We sell build-it-yourself walking robots online and need our own micro servo, with an analog voltage that reports its true position. Most returns are stripped drives after a leg is blocked, and some servos arrive with leads pulled loose. The lead should take a 10 N pull and the servo a 1 m drop. It is used indoors, with table dust but no water. We'd sell 200,000 a year, and it should leave the factory for under 4 dollars.

Our frames are 2 mm plate with a bay 24 mm long, open on one long side, with two M2 screws 28 mm apart. Two servos sit abreast, so nothing may be wider than 13 mm. Keep it within 36 mm long, 34 mm high and 16 g with its leads. Stock 21-tooth, 4.8 mm horns with an M2 screw must fit. The other arm of each leg link has a 5.5 mm stub, 1.8 mm long, which needs a pivot underneath in line with the output. The command and supply go to a three-pin header and the position signal to a separate pin, all 0.64 mm square at 2.54 mm pitch. It should carry 0.6 kg on a 10 mm horn for long spells, give 0.18 N m at stall on 6 V, turn 60 degrees in 0.12 s at 4.8 V, and travel 180 degrees. Supply is 3 to 6 V, with 1 A at most for each servo. The position signal must stay below 3.3 V.

The maker is an ordinary small-drives factory. It has die casting, stamping, turning and milling, plastic and metal moulding, gear cutting, sintering, grinding, heat treatment, coating and electronics assembly, and the usual catalogue suppliers.

**Design reasoning**

**What a blocked leg does**

The lasting load is 0.6 kg × 9.81 × 10 mm, or 0.06 N m. The worst steady case is a stall. The brief asks for 0.18 N m there and the motor I use gives 0.2 N m, which puts 20 N on a 10 mm horn. A blocked leg brings that on every time, so I size the drive for stall and treat the lasting load as a question of heat.

At 60 degrees in 0.12 s the output turns at 83 rpm. A stock 10 mm brushed motor, 8 mm over its flats and 12 mm long, runs at 13,200 rpm on 4.8 V and stalls at 1.8 mN m and 0.75 A on 6 V. That asks for 159:1. With about 89 % efficiency in each of four meshes, 1.8 mN m × 159 × 0.63 gives 0.18 N m. Neither speed nor torque has any margin then, and drag in the gears comes off the speed.

So I order the same motor with a tenth fewer turns of thicker wire. It runs at 13,200 / 0.9 = 14,700 rpm and stalls at 2 mN m. Its resistance falls from 8 to 6.5 ohm, so it draws 0.92 A at stall. At 159:1 that gives 92 rpm and 0.2 N m, about a tenth over both needs.

**Fitting 159:1 into 13 mm**

Three stages would need 5.4:1 each. With an 8-tooth pinion of module 0.3, the wheel has 43 teeth and is 13.3 mm across, wider than the whole servo may be. Four stages bring the largest wheel down to 9.4 mm.

If each stage had its own axis, all in one row, motor and output would stand 22.5 mm apart. That leaves 1.5 mm of the 24 mm bay for everything outside those two axes. So I fold the train. The first and third gears turn on one fixed pin, and the second turns loose on the output's own stem. Motor and output are then 11.1 mm apart, and the gears stack in 5.9 mm of height.

The pairs are 8:28, 8:30, 9:29 and 8:30. The third pair has a 9-tooth pinion because that pinion is bored 1.5 mm for the stem. With 8 teeth only 0.2 mm of wall would remain under the roots; with 9 there is 0.35 mm.

I considered module 0.2. Axis position, bore play and run-out can open a mesh by about 0.13 mm (0.05 + 0.04 + 0.04). That is a third of a 0.4 mm working depth, but only about a fifth at module 0.3. Long wheel teeth help to keep contact when the centres are wide.

**Teeth that carry a stall**

At stall the driving forces at the four meshes are about 1.7, 5, 15 and 50 N, so the wheels are 0.6, 0.6, 1.1 and 2.2 mm wide. In the last pinion, 50 / (2.2 × 0.3 × 0.3) gives about 250 MPa, taking 0.3 as the form factor. Acetal yields near 65 MPa and would strip. Hardened 42CrMo4, which yields above 900 MPa, carries it easily.

Each wheel and its pinion are one metal injection moulding. Cutting two gears and staking them together would add a joint and an operation to each of 600,000 gears a year, which works against the 4 dollar aim. The bores are reamed, because moulding alone won't hold the running fit. The motor's pinion sees only 1.7 N, so it is hobbed brass, pressed on a knurled shaft.

**Holding the output**

The output gear is one piece: spline, journal, wheel, stop lug and stem. An MR85 ball bearing, 5 × 8 × 2 mm, carries it in the turret. The lower support sits 9.9 mm further down. The potentiometer's shaft could serve there, as it must turn with the output anyway, but the support takes 50 × 4.25 / 9.9 = 21 N from the mesh and 7 N from the horn. I don't want 28 N on the part that measures position.

So a 1.48 mm ground stem runs in a sintered bronze bush, and the potentiometer's hollow rotor only rides on the stem's end. A second ball bearing would also work, but the bush is cheaper and sees only 28 / (1.5 × 2) = 9 MPa. Where the stem meets the wheel, 28 N × 4.55 mm bends it to about 400 MPa, and the 0.15 mm fillet there raises the peak to about 700 MPa. That is still under the steel's yield, but fatigue over many stalls has yet to be worked out.

A pull on the horn goes from the gear's shoulder through the bearing into the turret's roof. A push goes through the second gear and the bush into the deck.

**Three mouldings and a deck**

A case split lengthwise would cut every bearing seat in half, and the gear centres would then depend on the seam. I split it crosswise into three. The middle piece has a deck with motor and potentiometer below and gears above, and one tool sets the motor, pin and bush positions. The top piece carries the turret, the tabs and the pin's upper seat. The cover carries the pivot socket.

All three are polycarbonate. The stop lug meets two moulded shoulders, 5 degrees beyond each end of travel. Stall puts 44 N on 1.6 mm², or 28 MPa, against a yield near 60 MPa. ABS would have less in hand, both there and in a drop. Polycarbonate crazes under some greases, so the grease is silicone.

Walls are 1.05 mm with 0.6 to 1 degree of draft. Every recess opens up or down, so the tools need no slides. Stepped lips at both seams locate the pieces and slow dust. Four 1.2 × 20 screws run from below through the cover and the middle piece and form their threads in the top case, which saves inserts.

**Board and leads**

A 20 × 9.6 × 0.8 mm board lies flat under the motor. The motor's tabs and the potentiometer's legs solder straight into it, so there is no wiring inside except the four leads. A regulator puts 2.5 V across a 220-degree track. The 180 degrees of travel then read 0.23 to 2.27 V, whatever the supply does between 3 and 6 V.

After 2 s of stall the controller cuts the current to a third. At 6.5 ohm the heat in the winding falls from 5.5 W to 0.6 W. A pull-down keeps the servo limp while the command wire is open.

The flat three-core lead and the white signal wire leave at the lower seam, through notches 0.15 mm shallower than the insulation. The case screws clamp them there, so a pull should stop at the notch before it reaches the solder.

**Putting it together**

1. The pin and bush go into the deck. The motor, with its pinion on, enters from below; the 3.2 mm pinion passes the 3.5 mm boss hole.
2. The three compound gears drop on from above. A pilot pin in the bush centres the second until the output gear goes in and its stem pushes the pilot out.
3. The top case, with its bearing already pressed in, goes over the journal.
4. The potentiometer's rotor is turned to the stem's flat and its body clipped in from below.
5. The board is soldered, the leads laid in their notches, and the cover screwed on.

The same four screws open it, but the board is soldered to motor and potentiometer, so a failed servo is replaced and not repaired.

**Against the brief**

- Frame and size: met. The body is 23.2 × 12.4 mm, 32.7 mm over the tabs and 30.9 mm high. The cable collar stands 1 mm proud, but 10.8 mm below the tabs, clear of the 2 mm plate.
- Mass: to be weighed with the board's components on. It is 14 g nominal; the pieces with their leads and plugs add up to nearer 15 g, still under 16 g.
- Tab screws at 28 mm, horn spline of 21 teeth on 4.8 mm with M2 thread, header sockets for 0.64 mm pins at 2.54 mm pitch: met.
- Pivot: met. The socket is 5.6 mm across and 2 mm deep, on the output axis.
- Stripped drives: the teeth carry a steady stall. A leg blocked at speed adds the spinning rotor's shock, which must be worked out for teeth and stops before release.
- Stall torque: to be tested; it is 0.2 N m on paper, if the gears reach 63 % efficiency, and 57 % would still give 0.18 N m.
- 0.6 kg for long spells: the strength is there, as stresses are 30 % of those at stall, or 6 MPa in the pin's plastic seat; heating is to be tested.
- Speed: to be tested; 14,700 / 159 = 92 rpm turns 60 degrees in 0.109 s, which leaves 0.011 s for spin-up and for drag in the gears.
- Travel: met, 180 degrees between stops 190 apart.
- Supply and current: 0.92 A at stall, under the 1 A limit with a nominal winding. One below 6 ohm would break it, so the motor's order must rule that out. A sudden reversal on 6 V would go over it: running free, the motor generates nearly the 6 V that drives it, and (6 + 6) / 6.5 gives up to 1.8 A. So the controller brakes the motor to a stop by shorting it before driving it back, which slows each reversal a little. The peak on a sudden reversal and running at 3 V are to be tested.
- Position signal: met, 2.5 V at most.
- 10 N lead pull: to be tested. The notches' grip isn't worked out, and squeezed insulation relaxes; if it holds less than 10 N, the notches need teeth.
- 1 m drop: to be tested.
- Dust: the lips slow it, but there is no seal, and the open bearing under the horn lets it through to the gears. A shielded MR85, 2.5 mm wide, must replace it in a deeper seat; to be tested.
- Cost: not costed; parts and labour must be priced before release. The one-piece moulded gears, the bush, the slide-free tools and the thread-forming screws serve it.

The weak spots stay open. There is no slip clutch, so a horn forced by hand to about 0.43 N m brings the plastic stops to yield and dents them; they need more area. The gear pin's upper seat sees about 19 MPa at stall. I estimate 1 to 1.4 degrees of backlash at the output, still to be measured. There is no brake, so an unpowered leg holds only by friction. The control program has yet to run on its chip.

design.py (build123d, millimetres) builds the pieces and their assembly, and ends with product, the parts list, where each made piece names the folder of its shop programs. Its other words: bodies: what moves as one, the first standing still; joins: how the copies of a body hold; joints: a tree, each at 0 in the pose drawn; stops: copies that meet at the end of a range; couples: gears, screws, belts and cables; cables: drawn only; order: each copy with the way it comes from, and how far; show: about six seconds of the product at work; yearly: how many are made in a year; spec: the ratings, loads, sizes and flows of such a product; drives: what moves each axis; tools: tool points with their payload; tolerances: datums, sizes and fits that matter, by piece.

FILE: design.py
"""Micro servo, 14 g class: metal gears, position feedback wire, pivot socket in the bottom cover.

The pieces are drawn with the output axis along z and the cable end toward +x; levels count from the bottom face.
"""

import math

from build123d import *


# Case
LENGTH, WIDTH = 23.2, 12.4
COVER_H, MIDDLE_H, TOP_H, TURRET_H = 5.7, 10.8, 6.7, 4.1
CORNER_R, TOP_CORNER_R, EDGE_R = 0.6, 0.4, 0.5
DRAFT, COVER_DRAFT, SHUT_OFF = 0.6, 1, 3
WALL, INSIDE_R = 1.05, 0.3
SKIRT, LIP_H, LAP_PLAY, LAP_GAP, LEAD_IN = 0.55, 0.6, 0.04, 0.05, 0.3  # stepped lips at both seams
DECK_T, SPIGOT_H = 1.1, 0.7  # the gear deck rises into the top case
LOW_SEAM = COVER_H
HIGH_SEAM = LOW_SEAM + MIDDLE_H
DECK_TOP = HIGH_SEAM + SPIGOT_H
DECK_UNDER = DECK_TOP - DECK_T
TURRET_TOP = HIGH_SEAM + TOP_H + TURRET_H

# Case screws
SCREW_X, SCREW_Y = 10.1, 4.7
SCREW_HEAD_D, SCREW_HEAD_H, RELIEF_R, RELIEF_H = 2, 0.7, 1.3, 0.7
DOME_R, RECESS_D, RECESS_H, RECESS_W, RECESS_ANGLE = 0.4, 1.4, 0.55, 0.3, 55
SCREW_D, SCREW_L, SCREW_PITCH, SCREW_THREAD_L = 1.2, 20, 0.4, 6
SCREW_HOLE_D, PILOT_D, PILOT_H = 1.4, 1, 5.2
POST, TOP_POST = 1.5, 1.3  # from a screw to the inner face of its corner post
SCREWS = [(i * SCREW_X, j * SCREW_Y) for i in (1, -1) for j in (1, -1)]

# Bottom cover: pivot socket for a 5.5 mm link stub, gate dimple, cable outlet
SOCKET_D, SOCKET_H, SOCKET_MOUTH_D, SOCKET_MOUTH_H = 5.6, 2, 7, 0.5
DIMPLE_D, DIMPLE_H, GATE_D = 1.5, 0.2, 1
COLLAR_W, COLLAR_H, COLLAR_OUT, COLLAR_R = 5.8, 2.2, 1, 1
CORE_D, WHITE_D = 1.15, 1.05
PINCH = 0.15  # the case screws squeeze the wires' insulation by this much in their notches
OUTLET_W, OUTLET_H = 3.6, CORE_D - PINCH
WHITE_Y, WHITE_NOTCH_W, WHITE_NOTCH_H = 2.2, 1.1, WHITE_D - PINCH  # the white wire is pinched on the collar's rim, behind the flat lead
WHITE_RISE = 50  # it leaves its pad at this angle, to pass over the cover's corner post
REST_W, REST_L = 1.2, 1.3  # rib under the board's motor end

# Top case: micro servo tabs, for two M2 screws at 28 mm centres; turret
TAB_SPAN, TAB_T, TAB_R = 32.7, 2.2, 0.6
TAB_HOLE_D, TAB_HOLE_PITCH, TAB_SLOT = 2.2, 28, 1.1
TAB_RIM, TAB_POCKET_H, EJECTOR_D, EJECTOR_H = 0.8, 0.9, 2, 0.05
TURRET_D, TURRET_EDGE_R = 11.8, 0.3
LOBE_D = 5.6  # carries the gear pin's upper end
CROWN_D, CROWN_H, ROOF_T = 9.4, 0.7, 0.9  # the turret closes over the bearing
CROWN_TOP = TURRET_TOP + CROWN_H

# Gear train, 159:1 in all: pinion teeth, wheel teeth and wheel width of each stage
STAGES = [(8, 28, 0.6), (8, 30, 0.6), (9, 29, 1.1), (8, 30, 2.2)]
MODULE, PRESSURE_ANGLE = 0.3, 20
# Tooth forms: shift, addendum and root radius in modules, thinning in mm. The wheels' long teeth keep contact with the centres 0.14 wide
PINION, WHEEL = (0.4, 0.95, 0.3, 0), (-0.4, 1.1, 0.5, 0.035)
FIRST_WHEEL = (-0.5, *WHEEL[1:])  # shifted further, for more backlash and root clearance at the motor's pinion
DEDENDUM = 1.25
# Each stack of gears floats by END_FLOAT, so wheels that overlap stay 0.15 apart at the least
END_PLAY, END_FLOAT, WHEEL_GAP, RUNNING_GAP, GEAR_ROOM = 0.05, 0.15, 0.35, 0.15, 0.2
CENTRES = [MODULE * (pinion + wheel) / 2 for pinion, wheel, _ in STAGES]
RATIOS = [wheel / pinion for pinion, wheel, _ in STAGES]
OUTPUT_X = LENGTH / 2 - 6
PIN_X = OUTPUT_X - CENTRES[3]
MOTOR_X = PIN_X - CENTRES[0]
THRUST_D, THRUST_H = 2.6, 0.15  # pad under the first gear
WHEEL_Z = [DECK_TOP + THRUST_H + END_PLAY + sum(stage[2] + WHEEL_GAP for stage in STAGES[:k]) for k in range(4)]
LEDGE_Z = WHEEL_Z[3] + STAGES[3][2] + RUNNING_GAP
PINION_TOP = [WHEEL_Z[2] - END_PLAY, WHEEL_Z[3] - END_FLOAT + END_PLAY, LEDGE_Z]
PIN_D, PIN_L, PIN_Z, PIN_BOSS_D = 1.2, 10, 15, 2.8  # the gear pin is shut in between two blind seats
SLIP, PRESS, KNURL, BREAK, EASE, MOUTH = 0.02, 0.04, 0.08, 0.1, 0.15, 0.2  # fits and their chamfers
AXES_BAND, BORE_BAND = 0.1, 0.04  # zones for the axes in the cases, and for a gear's bore in its teeth
BORE_LIMITS = [-0.005, 0.015]  # a gear's bore after hardening

# Output: an MR85 bearing above; below, a stem that carries the second gear, runs in an ISO 2795 bush in the deck and turns the potentiometer
BEARING_BORE, BEARING_D, BEARING_W, BEARING_RING_T = 5, 8, 2, 0.4
SEAT_RIBS, SEAT_RIB_R, SEAT_CRUSH = 6, 0.3, 0.1  # crush ribs grip the outer ring and the bush
BEARING_Z = CROWN_TOP - ROOF_T - BEARING_W
JOURNAL_LEAD, SHOULDER_D = 0.08, 5.6
BUSH_BORE, BUSH_D, BUSH_L, BUSH_LEDGE_T, BUSH_LEDGE_W, BUSH_BOSS_D = 1.5, 4, 2, 0.7, 0.6, 6
BUSH_Z = DECK_TOP - BUSH_L
POT_Z = BUSH_Z - BUSH_LEDGE_T
STEM_D, STEM_FLAT, STEM_END_Z = BUSH_BORE - SLIP, 0.45, POT_Z - 2.5
GEAR_BORE = [PIN_D + SLIP, BUSH_BORE, PIN_D + SLIP]
HUB_D, HUB_L = 2.3, [0, WHEEL_Z[1] - END_PLAY - DECK_TOP, 0]  # the second gear stands on the bush
# The 21-tooth 4.8 mm spline of stock micro servo horns, with an M2 thread for the horn's screw
SPLINE_D, SPLINE_ROOT_D, SPLINE_TEETH, SPLINE_L = 4.8, 4.3, 21, 2.9
HORN_SCREW_D, HORN_CORE_D, HORN_THREAD_L, HORN_CORE_L = 2, 1.6, 4, 5.5
OUTPUT_TOP = CROWN_TOP + SPLINE_L
TRAVEL, OVERTRAVEL = 90, 5  # commanded to each side of the middle, and from there on to the stop
LUG_R, LUG_ANGLE, LUG_TOP = 4.9, 30, BEARING_Z - RUNNING_GAP  # the stop lug on the output's wheel

# Motor, size M10 with flats
MOTOR_D, MOTOR_FLATS, MOTOR_L, MOTOR_CAP_L, MOTOR_CAN_T, MOTOR_CAP_T = 10, 8, 12, 1.8, 0.4, 0.6
MOTOR_BOSS_D, MOTOR_BOSS_H, MOTOR_TAIL_D, MOTOR_TAIL_H, MOTOR_SHAFT_D = 3.5, 0.8, 3, 1, 1
ARMATURE_D, ARMATURE_L, ARMATURE_Z, COMMUTATOR_D, AIR_GAP = 6.4, 7, -1.5, 2, 0.2
MOTOR_TAB_Y, MOTOR_TAB_W, MOTOR_TAB_T = 3.5, 1, 0.2
MOTOR_PINION_L, MOTOR_PINION_Z = 1.6, DECK_TOP
MOTOR_PLAY, MOTOR_RIB_H, MOTOR_RIB_W, MOTOR_RIB_Y = 0.05, 5, 1.2, 1.8

# Potentiometer with a hollow rotor, which floats in its body
POT_L, POT_W, POT_H, POT_CORNER, WIPER_D, WIPER_T = 8.4, 9, 3.6, 2.1, 5.2, 1
POT_HUB_D, POT_FLOAT, POT_ANGLE = 3, 0.15, 220
POT_RIB_X, POT_RIB_W, POT_RIB_H, POT_CRUSH = 1.7, 0.6, 4.6, 0.04  # four crush ribs in the middle case keep the body from turning
CLIP_W, CLIP_T, CLIP_Y, CLIP_BARB, CLIP_HEAD, CLIP_FREE = 2, 0.5, 4.1, 0.35, 0.8, 2.8
LEG_X, LEG_PITCH, LEG_W, LEG_T, LEG_ROOT, LEG_DOWN = 1, 2, 0.55, 0.25, 1, 3.1

# Control board
BOARD_L, BOARD_W, BOARD_T, BOARD_PLAY, BOARD_POST = 20, 9.6, 0.8, 0.25, 1.8
BOARD_HOLE_D, LEG_HOLE_D, TAB_SLOT_L, TAB_SLOT_W = 3.2, 0.8, 1.3, 0.6
BOARD_Z = DECK_UNDER - MOTOR_L - BOARD_T
LEAD_PAD_X, LEAD_PAD_PITCH, WHITE_PAD, SOLDER_TAIL = 8.2, 1.3, (7.9, 2.55), 0.6

# Plugs for a header of 0.64 square pins at 2.54 pitch
PLUG_PITCH, PLUG_L, PLUG_T, PLUG_ROOM, PLUG_NOSE, CONTACT_L, HEADER_PIN = 2.54, 14, 2.6, 1.7, 1, 10, 0.64
PLUG_KEY, PLUG_ENTRY, LANCE_L, LANCE_W, LANCE_AT, CONTACT_DEPTH, STRAIGHT_TAIL = 0.5, 1, 3, 1.2, 8, 6, 5

UP = (Align.CENTER, Align.CENTER, Align.MIN)
DOWN = (Align.CENTER, Align.CENTER, Align.MAX)


def lean(height, angle=DRAFT):
    """How far a drafted wall leans over this height."""
    return height * math.tan(math.radians(angle))


def cut_corners(length, width, post):
    """A rectangle whose corners are cut at 45 degrees, this far from the case screws."""
    with BuildSketch() as outline:
        Rectangle(length, width)
        chamfer(outline.vertices(), length / 2 - SCREW_X + width / 2 - SCREW_Y + post * math.sqrt(2))
    return outline.sketch


def inside_outline(inset, post):
    """The case's outline, set in, with its corners taken by the four screw posts."""
    return cut_corners(LENGTH - 2 * inset, WIDTH - 2 * inset, post)


def drafted(outline, level, height, angle=DRAFT):
    """The outline at this level, extruded up (or down, if height is negative) with its sides leaning in."""
    with BuildPart() as prism:
        extrude(Pos(0, 0, level) * outline, height, dir=(0, 0, 1))
    neutral = Plane((0, 0, level), z_dir=(0, 0, height))
    return [solid.draft(solid.faces().filter_by(Plane.XY, reverse=True), neutral, angle) for solid in prism.solids()]


def room(outline, level, height, angle=DRAFT):
    """A drafted hollow with rounded inside corners."""
    with BuildPart() as hollow:
        add(drafted(outline, level, height, angle))
        mouth = hollow.edges().group_by(Axis.Z)[0 if height > 0 else -1]
        fillet(hollow.edges() - mouth, INSIDE_R)
    return hollow.part


def crush_ribs(diameter, length):
    """Ribs that stand on z = 0 in a seat of this size, ramped toward its mouth."""
    with BuildPart() as ribs:
        with PolarLocations((diameter - SEAT_CRUSH) / 2 + SEAT_RIB_R, SEAT_RIBS, 180 / SEAT_RIBS):
            Cylinder(SEAT_RIB_R, length - 2 * LEAD_IN, align=UP)
            with Locations((0, 0, length - 2 * LEAD_IN)):
                Cone(SEAT_RIB_R, SEAT_RIB_R - SEAT_CRUSH, LEAD_IN, align=UP)
    return ribs.part


def tip_diameter(teeth, form):
    """Outside diameter of a pinion or wheel."""
    shift, addendum, _, _ = form
    return MODULE * (teeth + 2 * shift + 2 * addendum)


def gear_outline(teeth, form):
    """Involute spur teeth with rounded roots, the first one on +x."""
    shift, _, root_radius, thinning = form
    pressure, pitch_r, step = math.radians(PRESSURE_ANGLE), MODULE * teeth / 2, 2 * math.pi / teeth
    base_r, root_r, tip_r = pitch_r * math.cos(pressure), pitch_r + MODULE * (shift - DEDENDUM), tip_diameter(teeth, form) / 2
    thickness = MODULE * (math.pi / 2 + 2 * shift * math.tan(pressure)) - thinning

    def flank(r, k, side):
        roll = math.acos(min(base_r / r, 1))
        angle = k * step + side * (thickness / 2 / pitch_r + math.tan(pressure) - pressure - math.tan(roll) + roll)
        return r * math.cos(angle), r * math.sin(angle)

    with BuildSketch() as outline:
        with BuildLine():
            for k in range(teeth):
                for side in (-1, 1):
                    ThreePointArc(*[flank(r, k, side) for r in (base_r, 0.6 * base_r + 0.4 * tip_r, tip_r)])
                    Line(flank(root_r, k, side), flank(base_r, k, side))
                RadiusArc(flank(tip_r, k, -1), flank(tip_r, k, 1), -tip_r)
                RadiusArc(flank(root_r, k, 1), flank(root_r, k + 1, -1), -root_r)
        make_face()
        fillet(outline.vertices().group_by(SortBy.DISTANCE)[0], MODULE * root_radius)
    return outline.sketch


def spline_points():
    """Corners of the output's serrations."""
    step = 2 * math.pi / SPLINE_TEETH
    tooth = [(-0.38, SPLINE_ROOT_D), (-0.12, SPLINE_D), (0.12, SPLINE_D), (0.38, SPLINE_ROOT_D)]
    return [(d / 2 * math.cos((k + part) * step), d / 2 * math.sin((k + part) * step)) for k in range(SPLINE_TEETH) for part, d in tooth]


def flatted_outline(diameter, flats):
    """A circle with two flats, which face along x."""
    with BuildSketch() as outline:
        Circle(diameter / 2)
        Rectangle(flats, 2 * diameter, mode=Mode.INTERSECT)
    return outline.sketch


def d_outline(diameter, flat):
    """A circle with one flat, this far from its centre on +x."""
    with BuildSketch() as outline:
        Circle(diameter / 2)
        with Locations((flat, 0)):
            Rectangle(diameter, diameter, align=(Align.MIN, Align.CENTER), mode=Mode.SUBTRACT)
    return outline.sketch


def notch_outline(width, depth):
    """A round-cornered cable notch, open at y = 0."""
    with BuildSketch() as outline:
        Trapezoid(width + 2 * lean(depth, SHUT_OFF), depth, 90 - SHUT_OFF, align=(Align.CENTER, Align.MIN))
        fillet(outline.vertices().group_by(Axis.Y)[-1], EDGE_R)
    return outline.sketch


def case_outline(corner_r):
    with BuildSketch() as outline:
        RectangleRounded(LENGTH, WIDTH, corner_r)
    return outline.sketch


def make_bottom_cover():
    """Origin in the middle of the bottom face."""
    with BuildPart() as cover:
        add(drafted(case_outline(CORNER_R), COVER_H, -COVER_H, COVER_DRAFT))
        fillet(cover.edges().group_by(Axis.Z)[0], EDGE_R)
        # Collar round the cable outlet
        with BuildSketch(Plane.YZ.offset(LENGTH / 2 - WALL), mode=Mode.PRIVATE) as collar:
            with Locations((0, COVER_H)):
                Trapezoid(COLLAR_W, COLLAR_H, 90 - SHUT_OFF, rotation=180, align=(Align.CENTER, Align.MIN))
            fillet(collar.vertices().group_by(Axis.Y)[0], COLLAR_R)
        extrude(collar.sketch, WALL + COLLAR_OUT, dir=(1, 0, 0))
        draft(cover.faces().sort_by(Axis.X)[-1], Plane((0, 0, COVER_H), z_dir=(0, 0, -1)), SHUT_OFF)
        # Room, and the step that takes the middle case's lip
        add(room(inside_outline(WALL, POST), COVER_H, WALL - COVER_H, COVER_DRAFT), mode=Mode.SUBTRACT)
        add(drafted(inside_outline(SKIRT, POST), COVER_H, -LIP_H - LAP_GAP, COVER_DRAFT), mode=Mode.SUBTRACT)
        # Pivot socket, in line with the output
        boss_r = SOCKET_D / 2 + WALL + 2 * lean(SOCKET_H, COVER_DRAFT)
        with Locations((OUTPUT_X, 0, WALL)):
            Cone(boss_r, boss_r - lean(SOCKET_H, COVER_DRAFT), SOCKET_H, align=UP)
        with Locations((OUTPUT_X, 0, 0)):
            Cone(SOCKET_D / 2 + lean(SOCKET_H), SOCKET_D / 2, SOCKET_H, align=UP, mode=Mode.SUBTRACT)
            Cone(SOCKET_MOUTH_D / 2, SOCKET_D / 2, SOCKET_MOUTH_H, align=UP, mode=Mode.SUBTRACT)
        # Rest for the board
        with BuildSketch(mode=Mode.PRIVATE) as rest:
            with Locations((-LENGTH / 2 + WALL + REST_L, 0)):
                Rectangle(REST_L + WALL / 4, REST_W, align=(Align.MAX, Align.CENTER))
        add(drafted(rest.sketch, WALL, BOARD_Z - BOARD_PLAY - WALL, COVER_DRAFT))
        # Gate dimple with its pip, backed by a pad
        with Locations((0, 0, WALL)):
            Cone(DIMPLE_D / 2 + 2 * DIMPLE_H, DIMPLE_D / 2, DIMPLE_H, align=UP)
        Cone(DIMPLE_D / 2, DIMPLE_D / 2 - DIMPLE_H / 2, DIMPLE_H, align=UP, mode=Mode.SUBTRACT)
        Cylinder(GATE_D / 2, DIMPLE_H, align=UP)
        # Reliefs for the screw heads, open to the corners
        with BuildSketch(mode=Mode.PRIVATE) as reliefs:
            with GridLocations(2 * (SCREW_X + RELIEF_R), 2 * (SCREW_Y + RELIEF_R), 2, 2):
                RectangleRounded(4 * RELIEF_R, 4 * RELIEF_R, RELIEF_R)
        add(drafted(reliefs.sketch, 0, RELIEF_H, COVER_DRAFT), mode=Mode.SUBTRACT)
        with Locations(*SCREWS):
            Cone(SCREW_HOLE_D / 2, SCREW_HOLE_D / 2 + lean(COVER_H), COVER_H, align=UP, mode=Mode.SUBTRACT)
        # Notch for the flat lead
        extrude(Plane.YZ.offset(LENGTH / 2) * Pos(0, COVER_H) * Rot(0, 0, 180) * notch_outline(OUTLET_W, OUTLET_H), 1.5 * WALL, both=True, mode=Mode.SUBTRACT)
    return cover.part


def make_middle_case():
    """Origin in the middle of the lower seam."""
    under, top = DECK_UNDER - LOW_SEAM, DECK_TOP - LOW_SEAM
    with BuildPart() as case:
        add(drafted(case_outline(CORNER_R), 0, MIDDLE_H))
        # Spigot for the top case, lip for the cover, and the room under the deck
        add(drafted(inside_outline(SKIRT + LAP_PLAY, TOP_POST + LAP_PLAY), MIDDLE_H, SPIGOT_H))
        chamfer(case.edges().group_by(Axis.Z)[-1], LEAD_IN)
        add(drafted(inside_outline(SKIRT + LAP_PLAY, POST + LAP_PLAY), 0, -LIP_H, SHUT_OFF))
        add(room(inside_outline(WALL - lean(LIP_H), POST - lean(under + LIP_H)), -LIP_H, under + LIP_H), mode=Mode.SUBTRACT)
        # The motor's flats lie between a partition and two ribs
        flat = MOTOR_FLATS / 2 + MOTOR_PLAY
        with BuildSketch(mode=Mode.PRIVATE) as ribs:
            with Locations((MOTOR_X + flat, 0)):
                Rectangle(MOTOR_RIB_W, WIDTH - 1.5 * WALL, align=(Align.MIN, Align.CENTER))
            with Locations((MOTOR_X - flat, MOTOR_RIB_Y), (MOTOR_X - flat, -MOTOR_RIB_Y)):
                Rectangle(MOTOR_RIB_W, MOTOR_RIB_W, align=(Align.MAX, Align.CENTER))
        add(drafted(ribs.sketch, under, -MOTOR_RIB_H))
        # Gear pin: boss, thrust pad and blind seat
        boss_h = DECK_UNDER - PIN_Z + WALL
        with Locations((PIN_X, 0, under)):
            Cone(PIN_BOSS_D / 2 - lean(boss_h), PIN_BOSS_D / 2, boss_h, align=DOWN)
        with Locations((PIN_X, 0, top)):
            Cone(THRUST_D / 2 + THRUST_H, THRUST_D / 2, THRUST_H, align=UP)
        with Locations((PIN_X, 0, top + THRUST_H)):
            CounterSinkHole(PIN_D / 2, PIN_D / 2 + MOUTH, DECK_TOP + THRUST_H - PIN_Z, 60)
        # The bush stands on a ledge, in a boss against which the potentiometer seats
        pot = POT_Z - LOW_SEAM
        with Locations((OUTPUT_X, 0, under)):
            Cone(BUSH_BOSS_D / 2 - lean(under - pot), BUSH_BOSS_D / 2, under - pot, align=DOWN)
        with Locations((OUTPUT_X, 0, top)):
            CounterSinkHole((BUSH_D + SLIP) / 2, BUSH_D / 2 + MOUTH, BUSH_L, 60)
            Hole(BUSH_D / 2 - BUSH_LEDGE_W, top - pot)
        add(Pos(OUTPUT_X, 0, top - BUSH_L) * crush_ribs(BUSH_D, BUSH_L))
        # Seat of the motor's boss, windows for the potentiometer's clips
        with BuildSketch(Plane.XY.offset(top)):
            with Locations((MOTOR_X, 0)):
                Circle((MOTOR_BOSS_D + SLIP) / 2)
            with Locations((OUTPUT_X, 0)):
                with GridLocations(0, 2 * (CLIP_Y - CLIP_T), 1, 2):
                    Rectangle(CLIP_W + 2 * LAP_GAP, 2 * (CLIP_T + LAP_GAP))
        extrude(amount=-DECK_T, mode=Mode.SUBTRACT)
        # Crush ribs on the potentiometer's flanks, ramped at their lower ends
        nose, root = POT_W / 2 - POT_CRUSH, WIDTH / 2 - WALL
        with BuildSketch(Plane.YZ.offset(OUTPUT_X), mode=Mode.PRIVATE) as rib:
            Polygon((nose - lean(under - pot), under), (nose + lean(POT_H), pot - POT_H), (root, pot - POT_RIB_H), (root, under), align=None)
            mirror(about=Plane.YZ)
        for side in (1, -1):
            extrude(Pos(side * POT_RIB_X, 0) * rib.sketch, POT_RIB_W / 2, both=True)
        with Locations(*SCREWS):
            Cone(SCREW_HOLE_D / 2 + lean(MIDDLE_H), SCREW_HOLE_D / 2, MIDDLE_H, align=UP, mode=Mode.SUBTRACT)
        # The lip stops short of the flat lead; a notch beside it takes the white wire
        with Locations((LENGTH / 2, 0, 0)):
            Box(3 * WALL, COLLAR_W + WALL, LIP_H, align=DOWN, mode=Mode.SUBTRACT)
        extrude(Plane.YZ.offset(LENGTH / 2) * Pos(WHITE_Y, 0) * notch_outline(WHITE_NOTCH_W, WHITE_NOTCH_H), 1.5 * WALL, both=True, mode=Mode.SUBTRACT)
    return case.part


def sector(radius, angle):
    """A slice of a disc, even about +x."""
    with BuildSketch() as outline:
        with BuildLine():
            rim = CenterArc((0, 0), radius, -angle / 2, angle)
            Polyline(rim @ 1, (0, 0), rim @ 0)
        make_face()
    return outline.sketch


def tab_pockets():
    """Two pockets under each tab, which leave a rim and a ring round the hole."""
    length, inner = (TAB_SPAN - LENGTH) / 2 - TAB_RIM, TAB_HOLE_D / 2 + TAB_RIM / 2
    width = WIDTH / 2 - TAB_RIM - inner
    with BuildSketch() as pockets:
        with GridLocations(LENGTH + length, 2 * inner + width, 2, 2):
            RectangleRounded(length, width, TAB_R)
        with GridLocations(TAB_HOLE_PITCH, 0, 2, 1):
            Circle(TAB_HOLE_D / 2 + TAB_RIM, mode=Mode.SUBTRACT)
    return pockets.sketch


def make_top_case():
    """Origin in the middle of the upper seam."""
    ceiling, ledge, seat, crown = TOP_H - WALL, LEDGE_Z - HIGH_SEAM, BEARING_Z - HIGH_SEAM, CROWN_TOP - HIGH_SEAM
    room_r, seat_r, pinion_r = LUG_R + RUNNING_GAP, (BEARING_D + SLIP) / 2, tip_diameter(STAGES[3][0], PINION) / 2 + GEAR_ROOM
    with BuildPart() as case:
        add(drafted(case_outline(TOP_CORNER_R), 0, TOP_H))
        fillet(case.edges().group_by(Axis.Z)[-1], BREAK)
        # Tabs, each with a slotted hole, two pockets and the ejectors' marks in them
        with BuildSketch(mode=Mode.PRIVATE) as tabs:
            RectangleRounded(TAB_SPAN, WIDTH, TAB_R)
            with GridLocations(TAB_HOLE_PITCH, 0, 2, 1):
                Circle(TAB_HOLE_D / 2, mode=Mode.SUBTRACT)
            with GridLocations(TAB_SPAN, 0, 2, 1):
                Rectangle(TAB_SPAN - TAB_HOLE_PITCH, TAB_SLOT, mode=Mode.SUBTRACT)
        add(drafted(tabs.sketch, 0, TAB_T))
        add(drafted(tab_pockets(), 0, TAB_POCKET_H, SHUT_OFF), mode=Mode.SUBTRACT)
        with Locations(*[Pos(0, 0, TAB_POCKET_H) * Pos(pocket.center()) for pocket in tab_pockets().faces()]):
            Cylinder(EJECTOR_D / 2, EJECTOR_H, align=UP, mode=Mode.SUBTRACT)
        # The turret, blended into the lobe over the gear pin, and its crown
        with BuildSketch(mode=Mode.PRIVATE) as turret:
            with Locations((OUTPUT_X, 0)):
                Circle(TURRET_D / 2)
            SlotCenterPoint(((PIN_X + OUTPUT_X) / 2, 0), (PIN_X, 0), LOBE_D)
            fillet(turret.vertices().sort_by_distance((PIN_X + LOBE_D / 2, 0, 0))[:2], EDGE_R)
        add(drafted(turret.sketch, TOP_H, TURRET_H))
        fillet(case.edges().group_by(Axis.Z)[-1], TURRET_EDGE_R)
        with Locations((OUTPUT_X, 0, crown)):
            Cone(CROWN_D / 2 + lean(CROWN_H, SHUT_OFF), CROWN_D / 2, CROWN_H, align=DOWN)
        fillet(case.edges().sort_by(Axis.Z)[-1], TURRET_EDGE_R)
        # Gear room, and the step that takes the middle case's spigot
        add(room(inside_outline(WALL, TOP_POST), 0, ceiling), mode=Mode.SUBTRACT)
        add(drafted(inside_outline(SKIRT, TOP_POST), 0, SPIGOT_H + LAP_GAP), mode=Mode.SUBTRACT)
        for x, radius, height in ((OUTPUT_X, room_r, ledge), (PIN_X, pinion_r, ledge + END_PLAY)):
            with Locations((x, 0, 0)):
                Cone(radius + lean(height), radius, height, align=UP, mode=Mode.SUBTRACT)
        with Locations(Plane((PIN_X, 0, ledge + END_PLAY), z_dir=(0, 0, -1))):
            CounterSinkHole((PIN_D + SLIP) / 2, PIN_D / 2 + MOUTH, PIN_Z + PIN_L + LEAD_IN - LEDGE_Z, 60)
        # The lug's way, whose ends are the two stops; they stand outside the bearing, which passes between them
        way = sector(room_r, 2 * (TRAVEL + OVERTRAVEL) + LUG_ANGLE)
        add(drafted(Pos(OUTPUT_X, 0) * way, ledge, seat - ledge), mode=Mode.SUBTRACT)
        with Locations((OUTPUT_X, 0, ledge)):
            Cone(seat_r + lean(seat - ledge), seat_r, seat - ledge, align=UP, mode=Mode.SUBTRACT)
            Cone(seat_r + MOUTH, seat_r, LEAD_IN, align=UP, mode=Mode.SUBTRACT)
        # Bearing seat with ramped crush ribs, under a roof that touches the outer ring only
        with Locations((OUTPUT_X, 0, seat)):
            Cylinder(seat_r, BEARING_W, align=UP, mode=Mode.SUBTRACT)
            Cylinder(BEARING_BORE / 2 + BEARING_RING_T + RUNNING_GAP, crown - seat, align=UP, mode=Mode.SUBTRACT)
        add(Pos(OUTPUT_X, 0, seat + BEARING_W) * Rot(180, 0, 0) * crush_ribs(BEARING_D, BEARING_W))
        # Pilot holes for the thread-forming screws
        with Locations(*SCREWS):
            Cylinder(PILOT_D / 2, PILOT_H, align=UP, mode=Mode.SUBTRACT)
            Cone(SCREW_HOLE_D / 2, PILOT_D / 2, SCREW_PITCH, align=UP, mode=Mode.SUBTRACT)
    return case.part


def make_motor_pinion():
    teeth, _, _ = STAGES[0]
    with BuildPart() as pinion:
        extrude(gear_outline(teeth, PINION), MOTOR_PINION_L)
        Cylinder(MOTOR_SHAFT_D / 2, MOTOR_PINION_L, align=UP, mode=Mode.SUBTRACT)
    return pinion.part


def compound_gear(k):
    """The wheel of stage k, standing on z = 0, in one piece with the next stage's pinion, whose teeth are chamfered to slide into mesh."""
    (_, wheel_teeth, width), (pinion_teeth, _, _) = STAGES[k : k + 2]
    length = PINION_TOP[k] - WHEEL_Z[k]
    with BuildPart() as gear:
        extrude(gear_outline(pinion_teeth, PINION), length)
        tip_r = tip_diameter(pinion_teeth, PINION) / 2
        with BuildSketch(Plane.XZ):
            Polygon((tip_r - EASE, length), (tip_r + EASE, length - 2 * EASE), (tip_r + EASE, length), align=None)
        revolve(axis=Axis.Z, mode=Mode.SUBTRACT)
        extrude(gear_outline(wheel_teeth, WHEEL if k else FIRST_WHEEL), width)
        if HUB_L[k]:
            Cylinder(HUB_D / 2, HUB_L[k], align=DOWN)
        with Locations(Plane.XY.offset(length), Plane((0, 0, -HUB_L[k]), z_dir=(0, 0, -1))):
            CounterSinkHole(GEAR_BORE[k] / 2, GEAR_BORE[k] / 2 + EASE, length + HUB_L[k], 90)
    return gear.part


def make_first_gear():
    return compound_gear(0)


def make_second_gear():
    return compound_gear(1)


def make_third_gear():
    return compound_gear(2)


def make_output_gear():
    """Origin under the wheel."""
    _, teeth, width = STAGES[3]
    end, flat, shoulder, journal, top = (level - WHEEL_Z[3] for level in (STEM_END_Z, POT_Z, BEARING_Z, CROWN_TOP, OUTPUT_TOP))
    with BuildPart() as gear:
        # Stem, with a flat where it lies in the potentiometer, and a fillet under the wheel
        extrude(Pos(0, 0, end) * d_outline(STEM_D, STEM_FLAT), flat - end)
        chamfer(gear.edges().group_by(Axis.Z)[0], LEAD_IN, MOUTH)
        Cylinder(STEM_D / 2, -flat, align=DOWN)
        Cylinder(SHOULDER_D / 2, shoulder, align=UP)
        fillet(gear.edges().filter_by_position(Axis.Z, 0, 0).sort_by(SortBy.RADIUS)[0], EASE)
        # Journal, wheel, stop lug and spline
        Cylinder(BEARING_BORE / 2, journal, align=UP)
        chamfer(gear.edges().sort_by(Axis.Z)[-1], LEAD_IN, JOURNAL_LEAD)
        extrude(gear_outline(teeth, WHEEL), width)
        extrude(Pos(0, 0, width) * sector(LUG_R, LUG_ANGLE), LUG_TOP - WHEEL_Z[3] - width, dir=(0, 0, 1))
        with BuildSketch(Plane.XY.offset(journal - LEAD_IN)):
            Polygon(*spline_points(), align=None)
        extrude(amount=SPLINE_L + LEAD_IN)
        # Lead-in for the horn
        with BuildSketch(Plane.XZ):
            Polygon((SPLINE_D / 2 - LEAD_IN, top), (SPLINE_D / 2 + LEAD_IN, top - 2 * LEAD_IN), (SPLINE_D / 2 + LEAD_IN, top), align=None)
        revolve(axis=Axis.Z, mode=Mode.SUBTRACT)
        # Thread for the horn screw
        with Locations((0, 0, top)):
            Cylinder(HORN_SCREW_D / 2, HORN_THREAD_L, align=DOWN, mode=Mode.SUBTRACT)
            Cylinder(HORN_CORE_D / 2, HORN_CORE_L, align=DOWN, mode=Mode.SUBTRACT)
    return gear.part


def make_gear_pin():
    with BuildPart() as pin:
        Cylinder(PIN_D / 2, PIN_L, align=UP)
        chamfer(pin.edges().filter_by(GeomType.CIRCLE), BREAK)
    return pin.part


def make_output_bush():
    with BuildPart() as bush:
        Cylinder(BUSH_D / 2, BUSH_L, align=UP)
        Cylinder(BUSH_BORE / 2, BUSH_L, align=UP, mode=Mode.SUBTRACT)
        chamfer(bush.edges().filter_by(GeomType.CIRCLE), BREAK)
    return bush.part


def make_bearing_inner_ring():
    with BuildPart() as ring:
        Cylinder(BEARING_BORE / 2 + BEARING_RING_T, BEARING_W, align=UP)
        Cylinder(BEARING_BORE / 2, BEARING_W, align=UP, mode=Mode.SUBTRACT)
    return ring.part


def make_bearing_outer_ring():
    with BuildPart() as ring:
        Cylinder(BEARING_D / 2, BEARING_W, align=UP)
        chamfer(ring.edges().filter_by(GeomType.CIRCLE), BREAK)
        with Locations((0, 0, 0), (0, 0, BEARING_W)):
            Cylinder(BEARING_D / 2 - BEARING_RING_T, 2 * BREAK, mode=Mode.SUBTRACT)
        Cylinder((BEARING_BORE + LAP_PLAY) / 2 + BEARING_RING_T, BEARING_W, align=UP, mode=Mode.SUBTRACT)
    return ring.part


def make_case_screw():
    """Origin under the head; the shank points to -z."""
    with BuildPart() as screw:
        Cylinder(SCREW_HEAD_D / 2, SCREW_HEAD_H, align=UP)
        fillet(screw.edges().sort_by(Axis.Z)[-1], DOME_R)
        with BuildSketch(Plane.XZ):
            with Locations((0, SCREW_HEAD_H)):
                Trapezoid(RECESS_D, RECESS_H, RECESS_ANGLE, rotation=180, align=(Align.CENTER, Align.MIN))
        slot = extrude(amount=RECESS_W / 2, both=True, mode=Mode.SUBTRACT)
        add(slot.rotate(Axis.Z, 90), mode=Mode.SUBTRACT)
        Cylinder(SCREW_D / 2, SCREW_L, align=DOWN)
        chamfer(screw.edges().sort_by(Axis.Z)[0], SCREW_PITCH / 2)
    return screw.part


def make_motor_can():
    """Steel can with its two magnets and front bush; origin on the front face."""
    can_l = MOTOR_L - MOTOR_CAP_L
    with BuildPart() as can:
        extrude(flatted_outline(MOTOR_D, MOTOR_FLATS), -can_l)
        fillet(can.edges().group_by(Axis.Z)[-1], MOTOR_CAN_T)
        Cylinder(MOTOR_BOSS_D / 2, MOTOR_BOSS_H, align=UP)
        chamfer(can.edges().sort_by(Axis.Z)[-1], LEAD_IN)
        with Locations((0, 0, -MOTOR_CAN_T)):
            Cylinder(ARMATURE_D / 2 + AIR_GAP, can_l, align=DOWN, mode=Mode.SUBTRACT)
        Hole((MOTOR_SHAFT_D + SLIP) / 2)
    return can.part


def make_motor_brush_cap():
    """Origin on the motor's back face."""
    with BuildPart() as cap:
        extrude(flatted_outline(MOTOR_D, MOTOR_FLATS), MOTOR_CAP_L)
        Cylinder(MOTOR_TAIL_D / 2, MOTOR_TAIL_H, align=DOWN)
        with Locations((0, 0, MOTOR_CAP_L)):
            CounterBoreHole((MOTOR_SHAFT_D + SLIP) / 2, COMMUTATOR_D, MOTOR_CAP_L - MOTOR_CAP_T, MOTOR_CAP_L + MOTOR_TAIL_H / 2)
        with GridLocations(0, 2 * MOTOR_TAB_Y, 1, 2):
            Box(MOTOR_TAB_W, MOTOR_TAB_T, MOTOR_CAP_L / 2, align=UP, mode=Mode.SUBTRACT)
    return cap.part


def make_motor_terminal():
    with BuildPart() as tab:
        with Locations((0, 0, MOTOR_CAP_L / 2)):
            Box(MOTOR_TAB_W, MOTOR_TAB_T, MOTOR_CAP_L / 2 + BOARD_T + SOLDER_TAIL, align=DOWN)
    return tab.part


def make_motor_rotor():
    """Shaft, three-pole armature and commutator; origin on the motor's front face."""
    end = MOTOR_PINION_Z + MOTOR_PINION_L - DECK_UNDER
    with BuildPart() as rotor:
        with BuildSketch(Plane.XY.offset(ARMATURE_Z)):
            Circle(ARMATURE_D / 2)
            with PolarLocations(ARMATURE_D / 2, 3):
                Rectangle(ARMATURE_D / 2, 4 * AIR_GAP, mode=Mode.SUBTRACT)
        extrude(amount=-ARMATURE_L)
        with Locations((0, 0, -MOTOR_CAN_T - END_PLAY)):
            Cylinder(COMMUTATOR_D / 2, MOTOR_L - MOTOR_CAN_T - MOTOR_CAP_T - 2 * END_PLAY, align=DOWN)
        with Locations((0, 0, end)):
            Cylinder(MOTOR_SHAFT_D / 2, end + MOTOR_L + MOTOR_TAIL_H / 2 - 2 * END_PLAY, align=DOWN)
            Cylinder((MOTOR_SHAFT_D + KNURL) / 2, MOTOR_PINION_L, align=DOWN)
        chamfer(rotor.edges().sort_by(Axis.Z)[-1], BREAK)
    return rotor.part


def make_potentiometer_body():
    """Origin on the face that lies against the deck's boss."""
    with BuildPart() as body:
        with BuildSketch() as plan:
            Rectangle(POT_L, POT_W)
            chamfer(plan.vertices(), POT_CORNER)
        extrude(amount=-POT_H)
        chamfer(body.edges().group_by(Axis.Z)[-1], BREAK)
        # Two clips, cut free down most of the body
        with BuildSketch():
            with GridLocations(0, 2 * CLIP_Y, 1, 2):
                Rectangle(CLIP_W + CLIP_T, 4 * CLIP_T)
        extrude(amount=-CLIP_FREE, mode=Mode.SUBTRACT)
        hook = DECK_TOP - POT_Z + END_PLAY
        with BuildSketch(Plane.YZ):
            Polygon((CLIP_Y - CLIP_T, -POT_H), (CLIP_Y, -POT_H), (CLIP_Y, hook), (CLIP_Y + CLIP_BARB, hook), (CLIP_Y - BREAK, hook + CLIP_HEAD), (CLIP_Y - CLIP_T, hook + CLIP_HEAD), align=None)
            mirror(about=Plane.YZ)
        extrude(amount=CLIP_W / 2, both=True)
        # Room for the wiper, bore, and slots for the legs
        with Locations((0, 0, -POT_H / 2)):
            Cylinder(WIPER_D / 2 + POT_FLOAT, WIPER_T + 2 * POT_FLOAT, mode=Mode.SUBTRACT)
        Hole(POT_HUB_D / 2 + POT_FLOAT)
        with Locations(*[(-POT_L / 2, k * LEG_PITCH, -LEG_DOWN) for k in (-1, 0, 1)]):
            Box(2 * LEG_ROOT, LEG_W, LEG_T, mode=Mode.SUBTRACT)
    return body.part


def make_potentiometer_leg():
    """Origin where it leaves the body; its tip is pointed to find the board's hole."""
    reach, drop = LEG_X - (OUTPUT_X - POT_L / 2), POT_Z - LEG_DOWN - BOARD_Z + SOLDER_TAIL
    with BuildPart() as leg:
        with BuildLine(Plane.XZ) as way:
            FilletPolyline((LEG_ROOT, 0), (reach, 0), (reach, -drop), radius=LEG_T)
        with BuildSketch(Plane.YZ.offset(LEG_ROOT)):
            Rectangle(LEG_W, LEG_T)
        sweep(path=way.line)
        chamfer(leg.edges().group_by(Axis.Z)[0].filter_by(Axis.X), MOUTH)
    return leg.part


def make_potentiometer_rotor():
    """Acetal hub and wiper disc; the D-hole is tight on the output's stem and on its flat. Origin as for the body."""
    with BuildPart() as rotor:
        with Locations((0, 0, -POT_H / 2)):
            Cylinder(POT_HUB_D / 2, POT_H - 2 * POT_FLOAT)
            Cylinder(WIPER_D / 2, WIPER_T)
        extrude(d_outline(STEM_D - PRESS, STEM_FLAT - PRESS / 2), -POT_H, mode=Mode.SUBTRACT)
        chamfer(rotor.faces().sort_by(Axis.Z)[-1].inner_wires()[0].edges(), LEAD_IN)
    return rotor.part


def make_control_board():
    """The bare board, underside on z = 0."""
    with BuildPart() as board:
        with BuildSketch():
            add(cut_corners(BOARD_L, BOARD_W, BOARD_POST))
            with Locations((MOTOR_X, 0)):
                Circle(BOARD_HOLE_D / 2, mode=Mode.SUBTRACT)
            with Locations((MOTOR_X, MOTOR_TAB_Y), (MOTOR_X, -MOTOR_TAB_Y)):
                SlotOverall(TAB_SLOT_L, TAB_SLOT_W, mode=Mode.SUBTRACT)
            with Locations(*[(LEG_X, k * LEG_PITCH) for k in (-1, 0, 1)]):
                Circle(LEG_HOLE_D / 2, mode=Mode.SUBTRACT)
        extrude(amount=BOARD_T)
    return board.part


def plug_housing(ways):
    """Lies on z = 0; the wires enter at x = 0. The two bevelled edges of a three-way housing key it."""
    with BuildPart() as housing:
        Box(PLUG_L, ways * PLUG_PITCH + BREAK, PLUG_T, align=(Align.MIN, Align.CENTER, Align.MIN))
        if ways > 1:
            chamfer(housing.edges().filter_by(Axis.X).group_by(Axis.Z)[-1], PLUG_KEY)
        with BuildSketch(Plane.YZ):
            with Locations((0, PLUG_T / 2)):
                with GridLocations(PLUG_PITCH, 0, ways, 1):
                    Rectangle(PLUG_ROOM, PLUG_ROOM)
        extrude(amount=PLUG_L - PLUG_NOSE, mode=Mode.SUBTRACT)
        with Locations((PLUG_L, 0, PLUG_T / 2)):
            with GridLocations(0, PLUG_PITCH, 1, ways):
                Box(2 * PLUG_NOSE, PLUG_ENTRY, PLUG_ENTRY, mode=Mode.SUBTRACT)
        with Locations((LANCE_AT, 0, PLUG_T)):
            with GridLocations(0, PLUG_PITCH, 1, ways):
                Box(LANCE_L, LANCE_W, PLUG_T - PLUG_ROOM, mode=Mode.SUBTRACT)
    return housing.part


def make_servo_plug():
    return plug_housing(3)


def make_feedback_plug():
    return plug_housing(1)


def make_plug_contact():
    """Crimp socket; the wire enters at x = 0."""
    with BuildPart() as contact:
        Box(CONTACT_L, PLUG_ROOM, PLUG_ROOM, align=(Align.MIN, Align.CENTER, Align.CENTER))
        with Locations((CONTACT_L, 0, 0)):
            Box(2 * CONTACT_DEPTH, HEADER_PIN, HEADER_PIN, mode=Mode.SUBTRACT)
    return contact.part


POSE = Pos(0, 0, WIDTH / 2) * Rot(-90, 0, 0)
AXIS = [0, 1, 0]
SERVO_PLUG_AT, FEEDBACK_PLUG_AT = (78, 36), (86, 38)


def on(x, z, turn=0, y=0):
    """The place of a piece on the axis at x, at level z."""
    return POSE * Pos(x, y, z) * Rot(0, 0, turn)


def point(x, z, y=0):
    return [round(v, 3) for v in on(x, z, y=y).position]


def gear_turn(k):
    """How far the pinion of stage k, and the wheel that it carries, stand turned to mesh with the next wheel."""
    if k == len(STAGES):
        return 0
    pinion_teeth, wheel_teeth, _ = STAGES[k]
    toward = 180 if k == 2 else 0
    return (toward + (180 - (gear_turn(k + 1) - toward - 180) * wheel_teeth) / pinion_teeth) % (360 / pinion_teeth)


def plug_place(at, way=None):
    place = Pos(*at) * Rot(0, 0, -90)
    return place if way is None else place * Pos(PLUG_L - PLUG_NOSE - CONTACT_L, way * PLUG_PITCH, PLUG_T / 2)


def threaded_through(points, first, last):
    """A cable's stations: each point with the way that the cable runs there."""
    points = [Vector(*p) for p in points]
    ways = [first, *[(b - a).normalized() + (c - b).normalized() for a, b, c in zip(points, points[1:], points[2:])], last]
    return [["case", [round(v, 2) for v in p], [round(v, 3) for v in Vector(w).normalized()]] for p, w in zip(points, ways)]


LEAD_Z = LOW_SEAM - OUTLET_H / 2
# The flat lead's middle core: x, y, z, and how far the ribbon leans from upright
FLAT_LEAD = [(15.3, 5.9, 6.3, 0), (17.9, 8.5, 7.1, 10), (21, 13.8, 8.9, 20), (25.8, 20.1, 11.7, 32), (31.7, 24.7, 13.3, 22),
             (37.7, 29.1, 14.6, 12), (41.7, 33.3, 16.4, 20), (46, 37.8, 18.3, 24), (50.5, 43.5, 21.6, 32),
             (57, 53, 23.5, 45), (64, 66, 20, 55), (73, 72, 13, 70), (78, 64, 5, 85), (78, 52, 2, 90)]
WHITE_WIRE = [(14.4, 8.2, 5.5), (16.4, 12.2, 9.1), (17.9, 15.2, 12.5), (21.2, 22.6, 20.8), (23.7, 27.9, 27.3), (27.3, 34.4, 35.2),
              (37, 47, 42), (56, 60, 37), (76, 64, 21), (86, 54, 4)]


def flat_lead_core(k):
    """Core k of the flat lead (1 brown, 0 red, -1 orange), from its pad on the board to its contact."""
    inside = [point(LEAD_PAD_X, BOARD_Z + BOARD_T + CORE_D / 2, -k * LEAD_PAD_PITCH), point(LENGTH / 2 + COLLAR_OUT - WALL / 2, LEAD_Z, -k * CORE_D)]
    middle, outside = [Vector(*inside[-1]), *[Vector(*row[:3]) for row in FLAT_LEAD], Vector(*SERVO_PLUG_AT)], []
    for before, here, after, row in zip(middle, middle[1:], middle[2:], FLAT_LEAD):
        run = (after - before).normalized()
        side = run.cross(Vector(0, 0, 1)).normalized()
        across = side.cross(run) * math.cos(math.radians(row[3])) + side * math.sin(math.radians(row[3]))
        outside.append(tuple(here + across * k * CORE_D))
    contact = plug_place(SERVO_PLUG_AT, -k)
    return threaded_through([*inside, *outside, tuple((contact * Pos(-STRAIGHT_TAIL, 0, 0)).position), tuple(contact.position)], (1, 0, 0), (0, -1, 0))


def white_wire():
    """From its pad on the board to its own plug."""
    level, contact = LOW_SEAM + WHITE_NOTCH_H / 2, plug_place(FEEDBACK_PLUG_AT, 0)
    pad, notch = point(WHITE_PAD[0], BOARD_Z + BOARD_T + WHITE_D / 2, WHITE_PAD[1]), point((LENGTH - WALL) / 2, level, WHITE_Y)
    start, _ = threaded_through([pad, notch], Vector(1, 0, 0).rotate(Axis.Z, WHITE_RISE), (1, 0, 0))
    return [start, *threaded_through([notch, *WHITE_WIRE, tuple((contact * Pos(-STRAIGHT_TAIL, 0, 0)).position), tuple(contact.position)], (1, 0, 0), (0, -1, 0))]

if __name__ == "__main__":
    screw, terminal, leg, contact = make_case_screw(), make_motor_terminal(), make_potentiometer_leg(), make_plug_contact()
    assembly = Compound(children=[
        on(0, LOW_SEAM) * make_middle_case(),  # Middle case-1
        on(0, HIGH_SEAM) * make_top_case(),  # Top case-1
        on(0, 0) * make_bottom_cover(),  # Bottom cover-1
        *[on(x, RELIEF_H, 25, y) * Rot(180, 0, 0) * screw for x, y in SCREWS],  # Case screw
        on(MOTOR_X, DECK_UNDER) * make_motor_can(),  # Motor can-1
        on(MOTOR_X, DECK_UNDER - MOTOR_L) * make_motor_brush_cap(),  # Motor brush cap-1
        *[on(MOTOR_X, DECK_UNDER - MOTOR_L, y=side * MOTOR_TAB_Y) * terminal for side in (1, -1)],  # Motor terminal
        on(MOTOR_X, DECK_UNDER) * make_motor_rotor(),  # Motor rotor-1
        on(MOTOR_X, MOTOR_PINION_Z, gear_turn(0)) * make_motor_pinion(),  # Motor pinion-1
        on(PIN_X, PIN_Z) * make_gear_pin(),  # Gear pin-1
        on(PIN_X, WHEEL_Z[0], gear_turn(1)) * make_first_gear(),  # First gear-1
        on(OUTPUT_X, WHEEL_Z[1], gear_turn(2)) * make_second_gear(),  # Second gear-1
        on(PIN_X, WHEEL_Z[2], gear_turn(3)) * make_third_gear(),  # Third gear-1
        on(OUTPUT_X, WHEEL_Z[3]) * make_output_gear(),  # Output gear-1
        on(OUTPUT_X, BEARING_Z) * make_bearing_inner_ring(),  # Bearing inner ring-1
        on(OUTPUT_X, BEARING_Z) * make_bearing_outer_ring(),  # Bearing outer ring-1
        on(OUTPUT_X, BUSH_Z) * make_output_bush(),  # Output bush-1
        on(OUTPUT_X, POT_Z) * make_potentiometer_body(),  # Potentiometer body-1
        on(OUTPUT_X, POT_Z) * make_potentiometer_rotor(),  # Potentiometer rotor-1
        *[on(OUTPUT_X - POT_L / 2, POT_Z - LEG_DOWN, y=k * LEG_PITCH) * leg for k in (-1, 0, 1)],  # Potentiometer leg
        on(0, BOARD_Z) * make_control_board(),  # Control board-1
        plug_place(SERVO_PLUG_AT) * make_servo_plug(),  # Servo plug-1
        *[plug_place(SERVO_PLUG_AT, way) * contact for way in (-1, 0, 1)],  # Servo plug contact
        plug_place(FEEDBACK_PLUG_AT) * make_feedback_plug(),  # Feedback plug-1
        plug_place(FEEDBACK_PLUG_AT, 0) * contact,  # Feedback plug contact-1
    ])

MOTOR = "brushed DC motor M10, 10 x 8 x 12, knurled shaft, 3 to 6 V, 14700 rpm at 4.8 V, stall 2 mN m at 0.92 A, 6.5 ohm"
POT = f"servo potentiometer 5k linear, {POT_ANGLE} deg, clip-in, hollow rotor with a D-hole"
BEARING = "ball bearing MR85, open, 5 x 8 x 2"
SERVO_PLUG = "servo plug, 3-way crimp socket, 2.54 pitch, keyed, 3 A"
FEEDBACK_PLUG = "1-way crimp socket, 2.54 pitch, 3 A"
CASE = {"material": "PC", "finish": "#0a1fd0 translucent plastic"}
STEEL = {"material": "alloy steel 42CrMo4", "finish": "steel"}
COMPOUND = ["First", "Second", "Third"]
ABOVE, BELOW = AXIS, [-v for v in AXIS]


def copies(name, count):
    return [f"{name}-{k + 1}" for k in range(count)]


product = {
    "name": "Micro servo, 14 g, metal gears, analog feedback",
    "yearly": 200000,
    "pieces": {
        "Bottom cover": {"folder": "bottom_cover", **CASE},
        "Middle case": {"folder": "middle_case", **CASE},
        "Top case": {"folder": "top_case", **CASE},
        "Motor pinion": {"folder": "motor_pinion", "material": "brass C360", "finish": "brass"},
        "First gear": {"folder": "first_gear", **STEEL},
        "Second gear": {"folder": "second_gear", **STEEL},
        "Third gear": {"folder": "third_gear", **STEEL},
        "Output gear": {"folder": "output_gear", **STEEL, "finish": "blackened steel"},
        "Control board": {"folder": "control_board", "material": "FR4", "finish": "green plastic"},
        "Case screw": {"bought": "thread-forming screw for plastics 1.2 x 20, pan head, cross recess, nickel plated", "material": "steel", "finish": "nickel", "grams": 0.19,
                       "threads": [{"male": True, "d": SCREW_D, "pitch": -SCREW_PITCH, "from": [0, 0, SCREW_THREAD_L - SCREW_L], "to": [0, 0, -SCREW_L]}]},
        "Gear pin": {"bought": "hardened dowel pin 1.2 x 10, ground", "material": "hardened steel", "finish": "steel", "grams": 0.09},
        "Bearing inner ring": {"bought": BEARING, "material": "bearing steel 100Cr6", "finish": "steel", "grams": 0.09},
        "Bearing outer ring": {"bought": BEARING, "material": "bearing steel 100Cr6", "finish": "steel", "grams": 0.17},
        "Output bush": {"bought": "sintered bronze bush ISO 2795, 1.5 x 4 x 2, filled with silicone oil", "material": "sintered bronze", "finish": "bronze", "grams": 0.14},
        "Motor can": {"bought": MOTOR, "material": "steel", "finish": "zinc steel", "grams": 2.7},
        "Motor brush cap": {"bought": MOTOR, "material": "PA6", "finish": "black plastic", "grams": 0.2},
        "Motor terminal": {"bought": MOTOR, "material": "brass", "finish": "tin"},
        "Motor rotor": {"bought": MOTOR, "material": "steel", "finish": "copper", "grams": 1.3},
        "Potentiometer body": {"bought": POT, "material": "acetal (POM)", "finish": "#7fd060 plastic", "grams": 0.3},
        "Potentiometer rotor": {"bought": POT, "material": "acetal (POM)", "finish": "black plastic", "grams": 0.06},
        "Potentiometer leg": {"bought": POT, "material": "brass", "finish": "tin"},
        "Servo plug": {"bought": SERVO_PLUG, "material": "PBT", "finish": "black plastic", "grams": 0.22},
        "Servo plug contact": {"bought": SERVO_PLUG, "material": "phosphor bronze", "finish": "tin", "grams": 0.06},
        "Feedback plug": {"bought": FEEDBACK_PLUG, "material": "PBT", "finish": "black plastic", "grams": 0.08},
        "Feedback plug contact": {"bought": FEEDBACK_PLUG, "material": "phosphor bronze", "finish": "tin", "grams": 0.06},
    },
    # All teeth and running bores have silicone grease, which doesn't craze polycarbonate.
    "bodies": {
        "case": ["Middle case-1"],
        "output": ["Output gear-1", "Bearing inner ring-1", "Potentiometer rotor-1"],
        "third gear": ["Third gear-1"],
        "second gear": ["Second gear-1"],
        "first gear": ["First gear-1"],
        "rotor": ["Motor rotor-1", "Motor pinion-1"],
    },
    "joins": [
        ["Motor pinion-1", "Motor rotor-1", "press"],
        ["Potentiometer rotor-1", "Output gear-1", "press"],
        # A pull on the output goes from its shoulder through the bearing to the turret's roof, a push through the second gear and the bush to the deck.
        ["Bearing inner ring-1", "Output gear-1", "press"],  # a light push fit, on an h5 journal
        ["Bearing outer ring-1", "Top case-1", "press"],
        ["Output bush-1", "Middle case-1", "press"],
        ["Motor can-1", "Middle case-1", "glue"],  # a dab of neutral silicone; the flats take the torque
        ["Potentiometer body-1", "Middle case-1", "snap"],
        *[[lead, "Control board-1", "solder"] for lead in copies("Motor terminal", 2) + copies("Potentiometer leg", 3)],
    ],
    "joints": [
        {"name": "output", "type": "hinge", "on": "case", "moves": "output", "at": point(OUTPUT_X, BEARING_Z), "axis": AXIS, "range": [-TRAVEL, TRAVEL]},
        {"name": "third gear", "type": "hinge", "on": "case", "moves": "third gear", "at": point(PIN_X, WHEEL_Z[2]), "axis": AXIS},
        {"name": "second gear", "type": "hinge", "on": "case", "moves": "second gear", "at": point(OUTPUT_X, WHEEL_Z[1]), "axis": AXIS},
        {"name": "first gear", "type": "hinge", "on": "case", "moves": "first gear", "at": point(PIN_X, WHEEL_Z[0]), "axis": AXIS},
        {"name": "rotor", "type": "hinge", "on": "case", "moves": "rotor", "at": point(MOTOR_X, DECK_UNDER), "axis": AXIS},
    ],
    "stops": [{"joint": "output", "at": side * (TRAVEL + OVERTRAVEL), "between": ["Output gear-1", "Top case-1"]} for side in (1, -1)],
    "couples": [
        {"follows": "third gear", "drive": "output", "ratio": -RATIOS[3], "between": ["Third gear-1", "Output gear-1"]},
        {"follows": "second gear", "drive": "third gear", "ratio": -RATIOS[2], "between": ["Second gear-1", "Third gear-1"]},
        {"follows": "first gear", "drive": "second gear", "ratio": -RATIOS[1], "between": ["First gear-1", "Second gear-1"]},
        {"follows": "rotor", "drive": "first gear", "ratio": -RATIOS[0], "between": ["Motor pinion-1", "First gear-1"]},
    ],
    # At 6 V, 2 mN m at stall x 159 x 0.63 gives 0.2 N m, 0.06 of it for good; at 4.8 V, 14700 rpm / 159 gives 550 deg/s.
    "drives": [{"joint": "output", "by": ["Motor can-1", "Motor rotor-1"], "rated": 0.06, "peak": 0.2, "speed": 550}],
    "tools": [{"on": "Output gear-1", "at": point(OUTPUT_X, OUTPUT_TOP), "payload_kg": 0.6}],
    # Rails: 3 to 6 V from the host, 0.92 A at stall, on the red core and back on the brown one (28 AWG, 3 A contacts); 2.5 V, 5 mA from the board's regulator.
    # Motor: H-bridge U2 (1.8 A), through the two terminals in the board. Potentiometer: across 2.5 V by its outer legs, wiper to U1's converter and, through 10k, to the white wire.
    # Command: orange core, pulled down by 10k, to U1, which cuts a stall back to a third of its current after 2 s, and shorts the motor to a stop before driving it back. There is no brake and no stop button: the host cuts the supply.
    "cables": [
        {"d": CORE_D, "finish": "#5e2a2a plastic", "through": flat_lead_core(1)},
        {"d": CORE_D, "finish": "#d00a05 plastic", "through": flat_lead_core(0)},
        {"d": CORE_D, "finish": "#e06a10 plastic", "through": flat_lead_core(-1)},
        {"d": WHITE_D, "finish": "white plastic", "through": white_wire()},
    ],
    "order": [
        {"put": ["Middle case-1"]},
        {"put": ["Gear pin-1"], "from": ABOVE, "travel": 10},
        {"put": ["Output bush-1"], "from": ABOVE, "travel": 10},
        {"group": "motor", "steps": [
            {"put": ["Motor can-1", "Motor brush cap-1", "Motor rotor-1", *copies("Motor terminal", 2)]},
            {"put": ["Motor pinion-1"], "from": ABOVE, "travel": 5}]},
        {"put": ["@motor"], "from": BELOW, "travel": 20},
        # A pilot pin of the fixture stands in the bush and centres the second gear, until the output's stem pushes it out.
        *[{"put": [f"{which} gear-1"], "from": ABOVE, "travel": 10} for which in COMPOUND],
        {"put": ["Output gear-1"], "from": ABOVE, "travel": 16},  # with its lug toward the cable end
        {"group": "top", "steps": [
            {"put": ["Top case-1"]},
            {"put": ["Bearing inner ring-1", "Bearing outer ring-1"], "from": BELOW, "travel": 12}]},
        {"put": ["@top"], "from": ABOVE, "travel": 16},  # pushed by the inner ring, through the roof's hole
        # With the top held down, the stem's flat is in view from below, and the potentiometer's rotor is turned to it.
        {"put": ["Potentiometer body-1", "Potentiometer rotor-1", *copies("Potentiometer leg", 3)], "from": BELOW, "travel": 16},
        # The board comes programmed, with its four wires soldered on and their joints bedded in neutral silicone.
        {"put": ["Control board-1"], "from": BELOW, "travel": 6},
        {"put": ["Servo plug-1", *copies("Servo plug contact", 3)], "from": [0, 0, 1], "travel": 5},
        {"put": ["Feedback plug-1", "Feedback plug contact-1"], "from": [0, 0, 1], "travel": 5},
        {"put": ["Bottom cover-1"], "from": BELOW, "travel": 8},
        {"put": copies("Case screw", 4), "from": BELOW, "travel": 24},
    ],
    "show": [
        {"move": {"output": TRAVEL}, "seconds": 1.2},
        {"move": {"output": -TRAVEL}, "seconds": 2},
        {"move": {"output": TRAVEL / 2}, "seconds": 1.6},
        {"move": {"output": 0}, "seconds": 1.2},
    ],
    # The moulds' pins place the gear centres.
    "tolerances": {
        "Middle case": {"datums": [[0, WIDTH / 4, DECK_TOP - LOW_SEAM], [PIN_X, 0, DECK_UNDER - LOW_SEAM]],
                        "features": [{"at": [x, 0, DECK_UNDER - LOW_SEAM + DECK_T / 2], "position": AXES_BAND} for x in (MOTOR_X, PIN_X, OUTPUT_X)]},
        "Top case": {"datums": [[LENGTH / 2 + WALL, WIDTH / 4, 0], [OUTPUT_X, 0, BEARING_Z - HIGH_SEAM + BEARING_W / 2]],
                     "features": [{"at": [PIN_X, 0, LEDGE_Z - HIGH_SEAM + WALL], "position": AXES_BAND}, {"at": [OUTPUT_X, 0, BEARING_Z - HIGH_SEAM + BEARING_W / 2], "position": AXES_BAND}]},
        # Each bore is reamed in a nest that holds the gear by its teeth.
        **{f"{which} gear": {"features": [{"at": [0, 0, STAGES[k][2]], "d": GEAR_BORE[k], "size": BORE_LIMITS, "position": BORE_BAND}]} for k, which in enumerate(COMPOUND)},
        "Output gear": {"features": [{"at": [0, 0, BEARING_Z + BEARING_W / 2 - WHEEL_Z[3]], "d": BEARING_BORE, "size": "h5"},
                                     {"at": [0, 0, BUSH_Z + BUSH_L / 2 - WHEEL_Z[3]], "d": STEM_D, "size": "h6"}]},
    },
    "spec": {"grams": 14, "volts": 6, "watts": 5.5, "mates": [["Top case-1", f"holes {TAB_HOLE_PITCH}"], ["Output gear-1", "M2"]],
             "loads": [{"joint": "output", "newton_metres": 0.2}]},
}
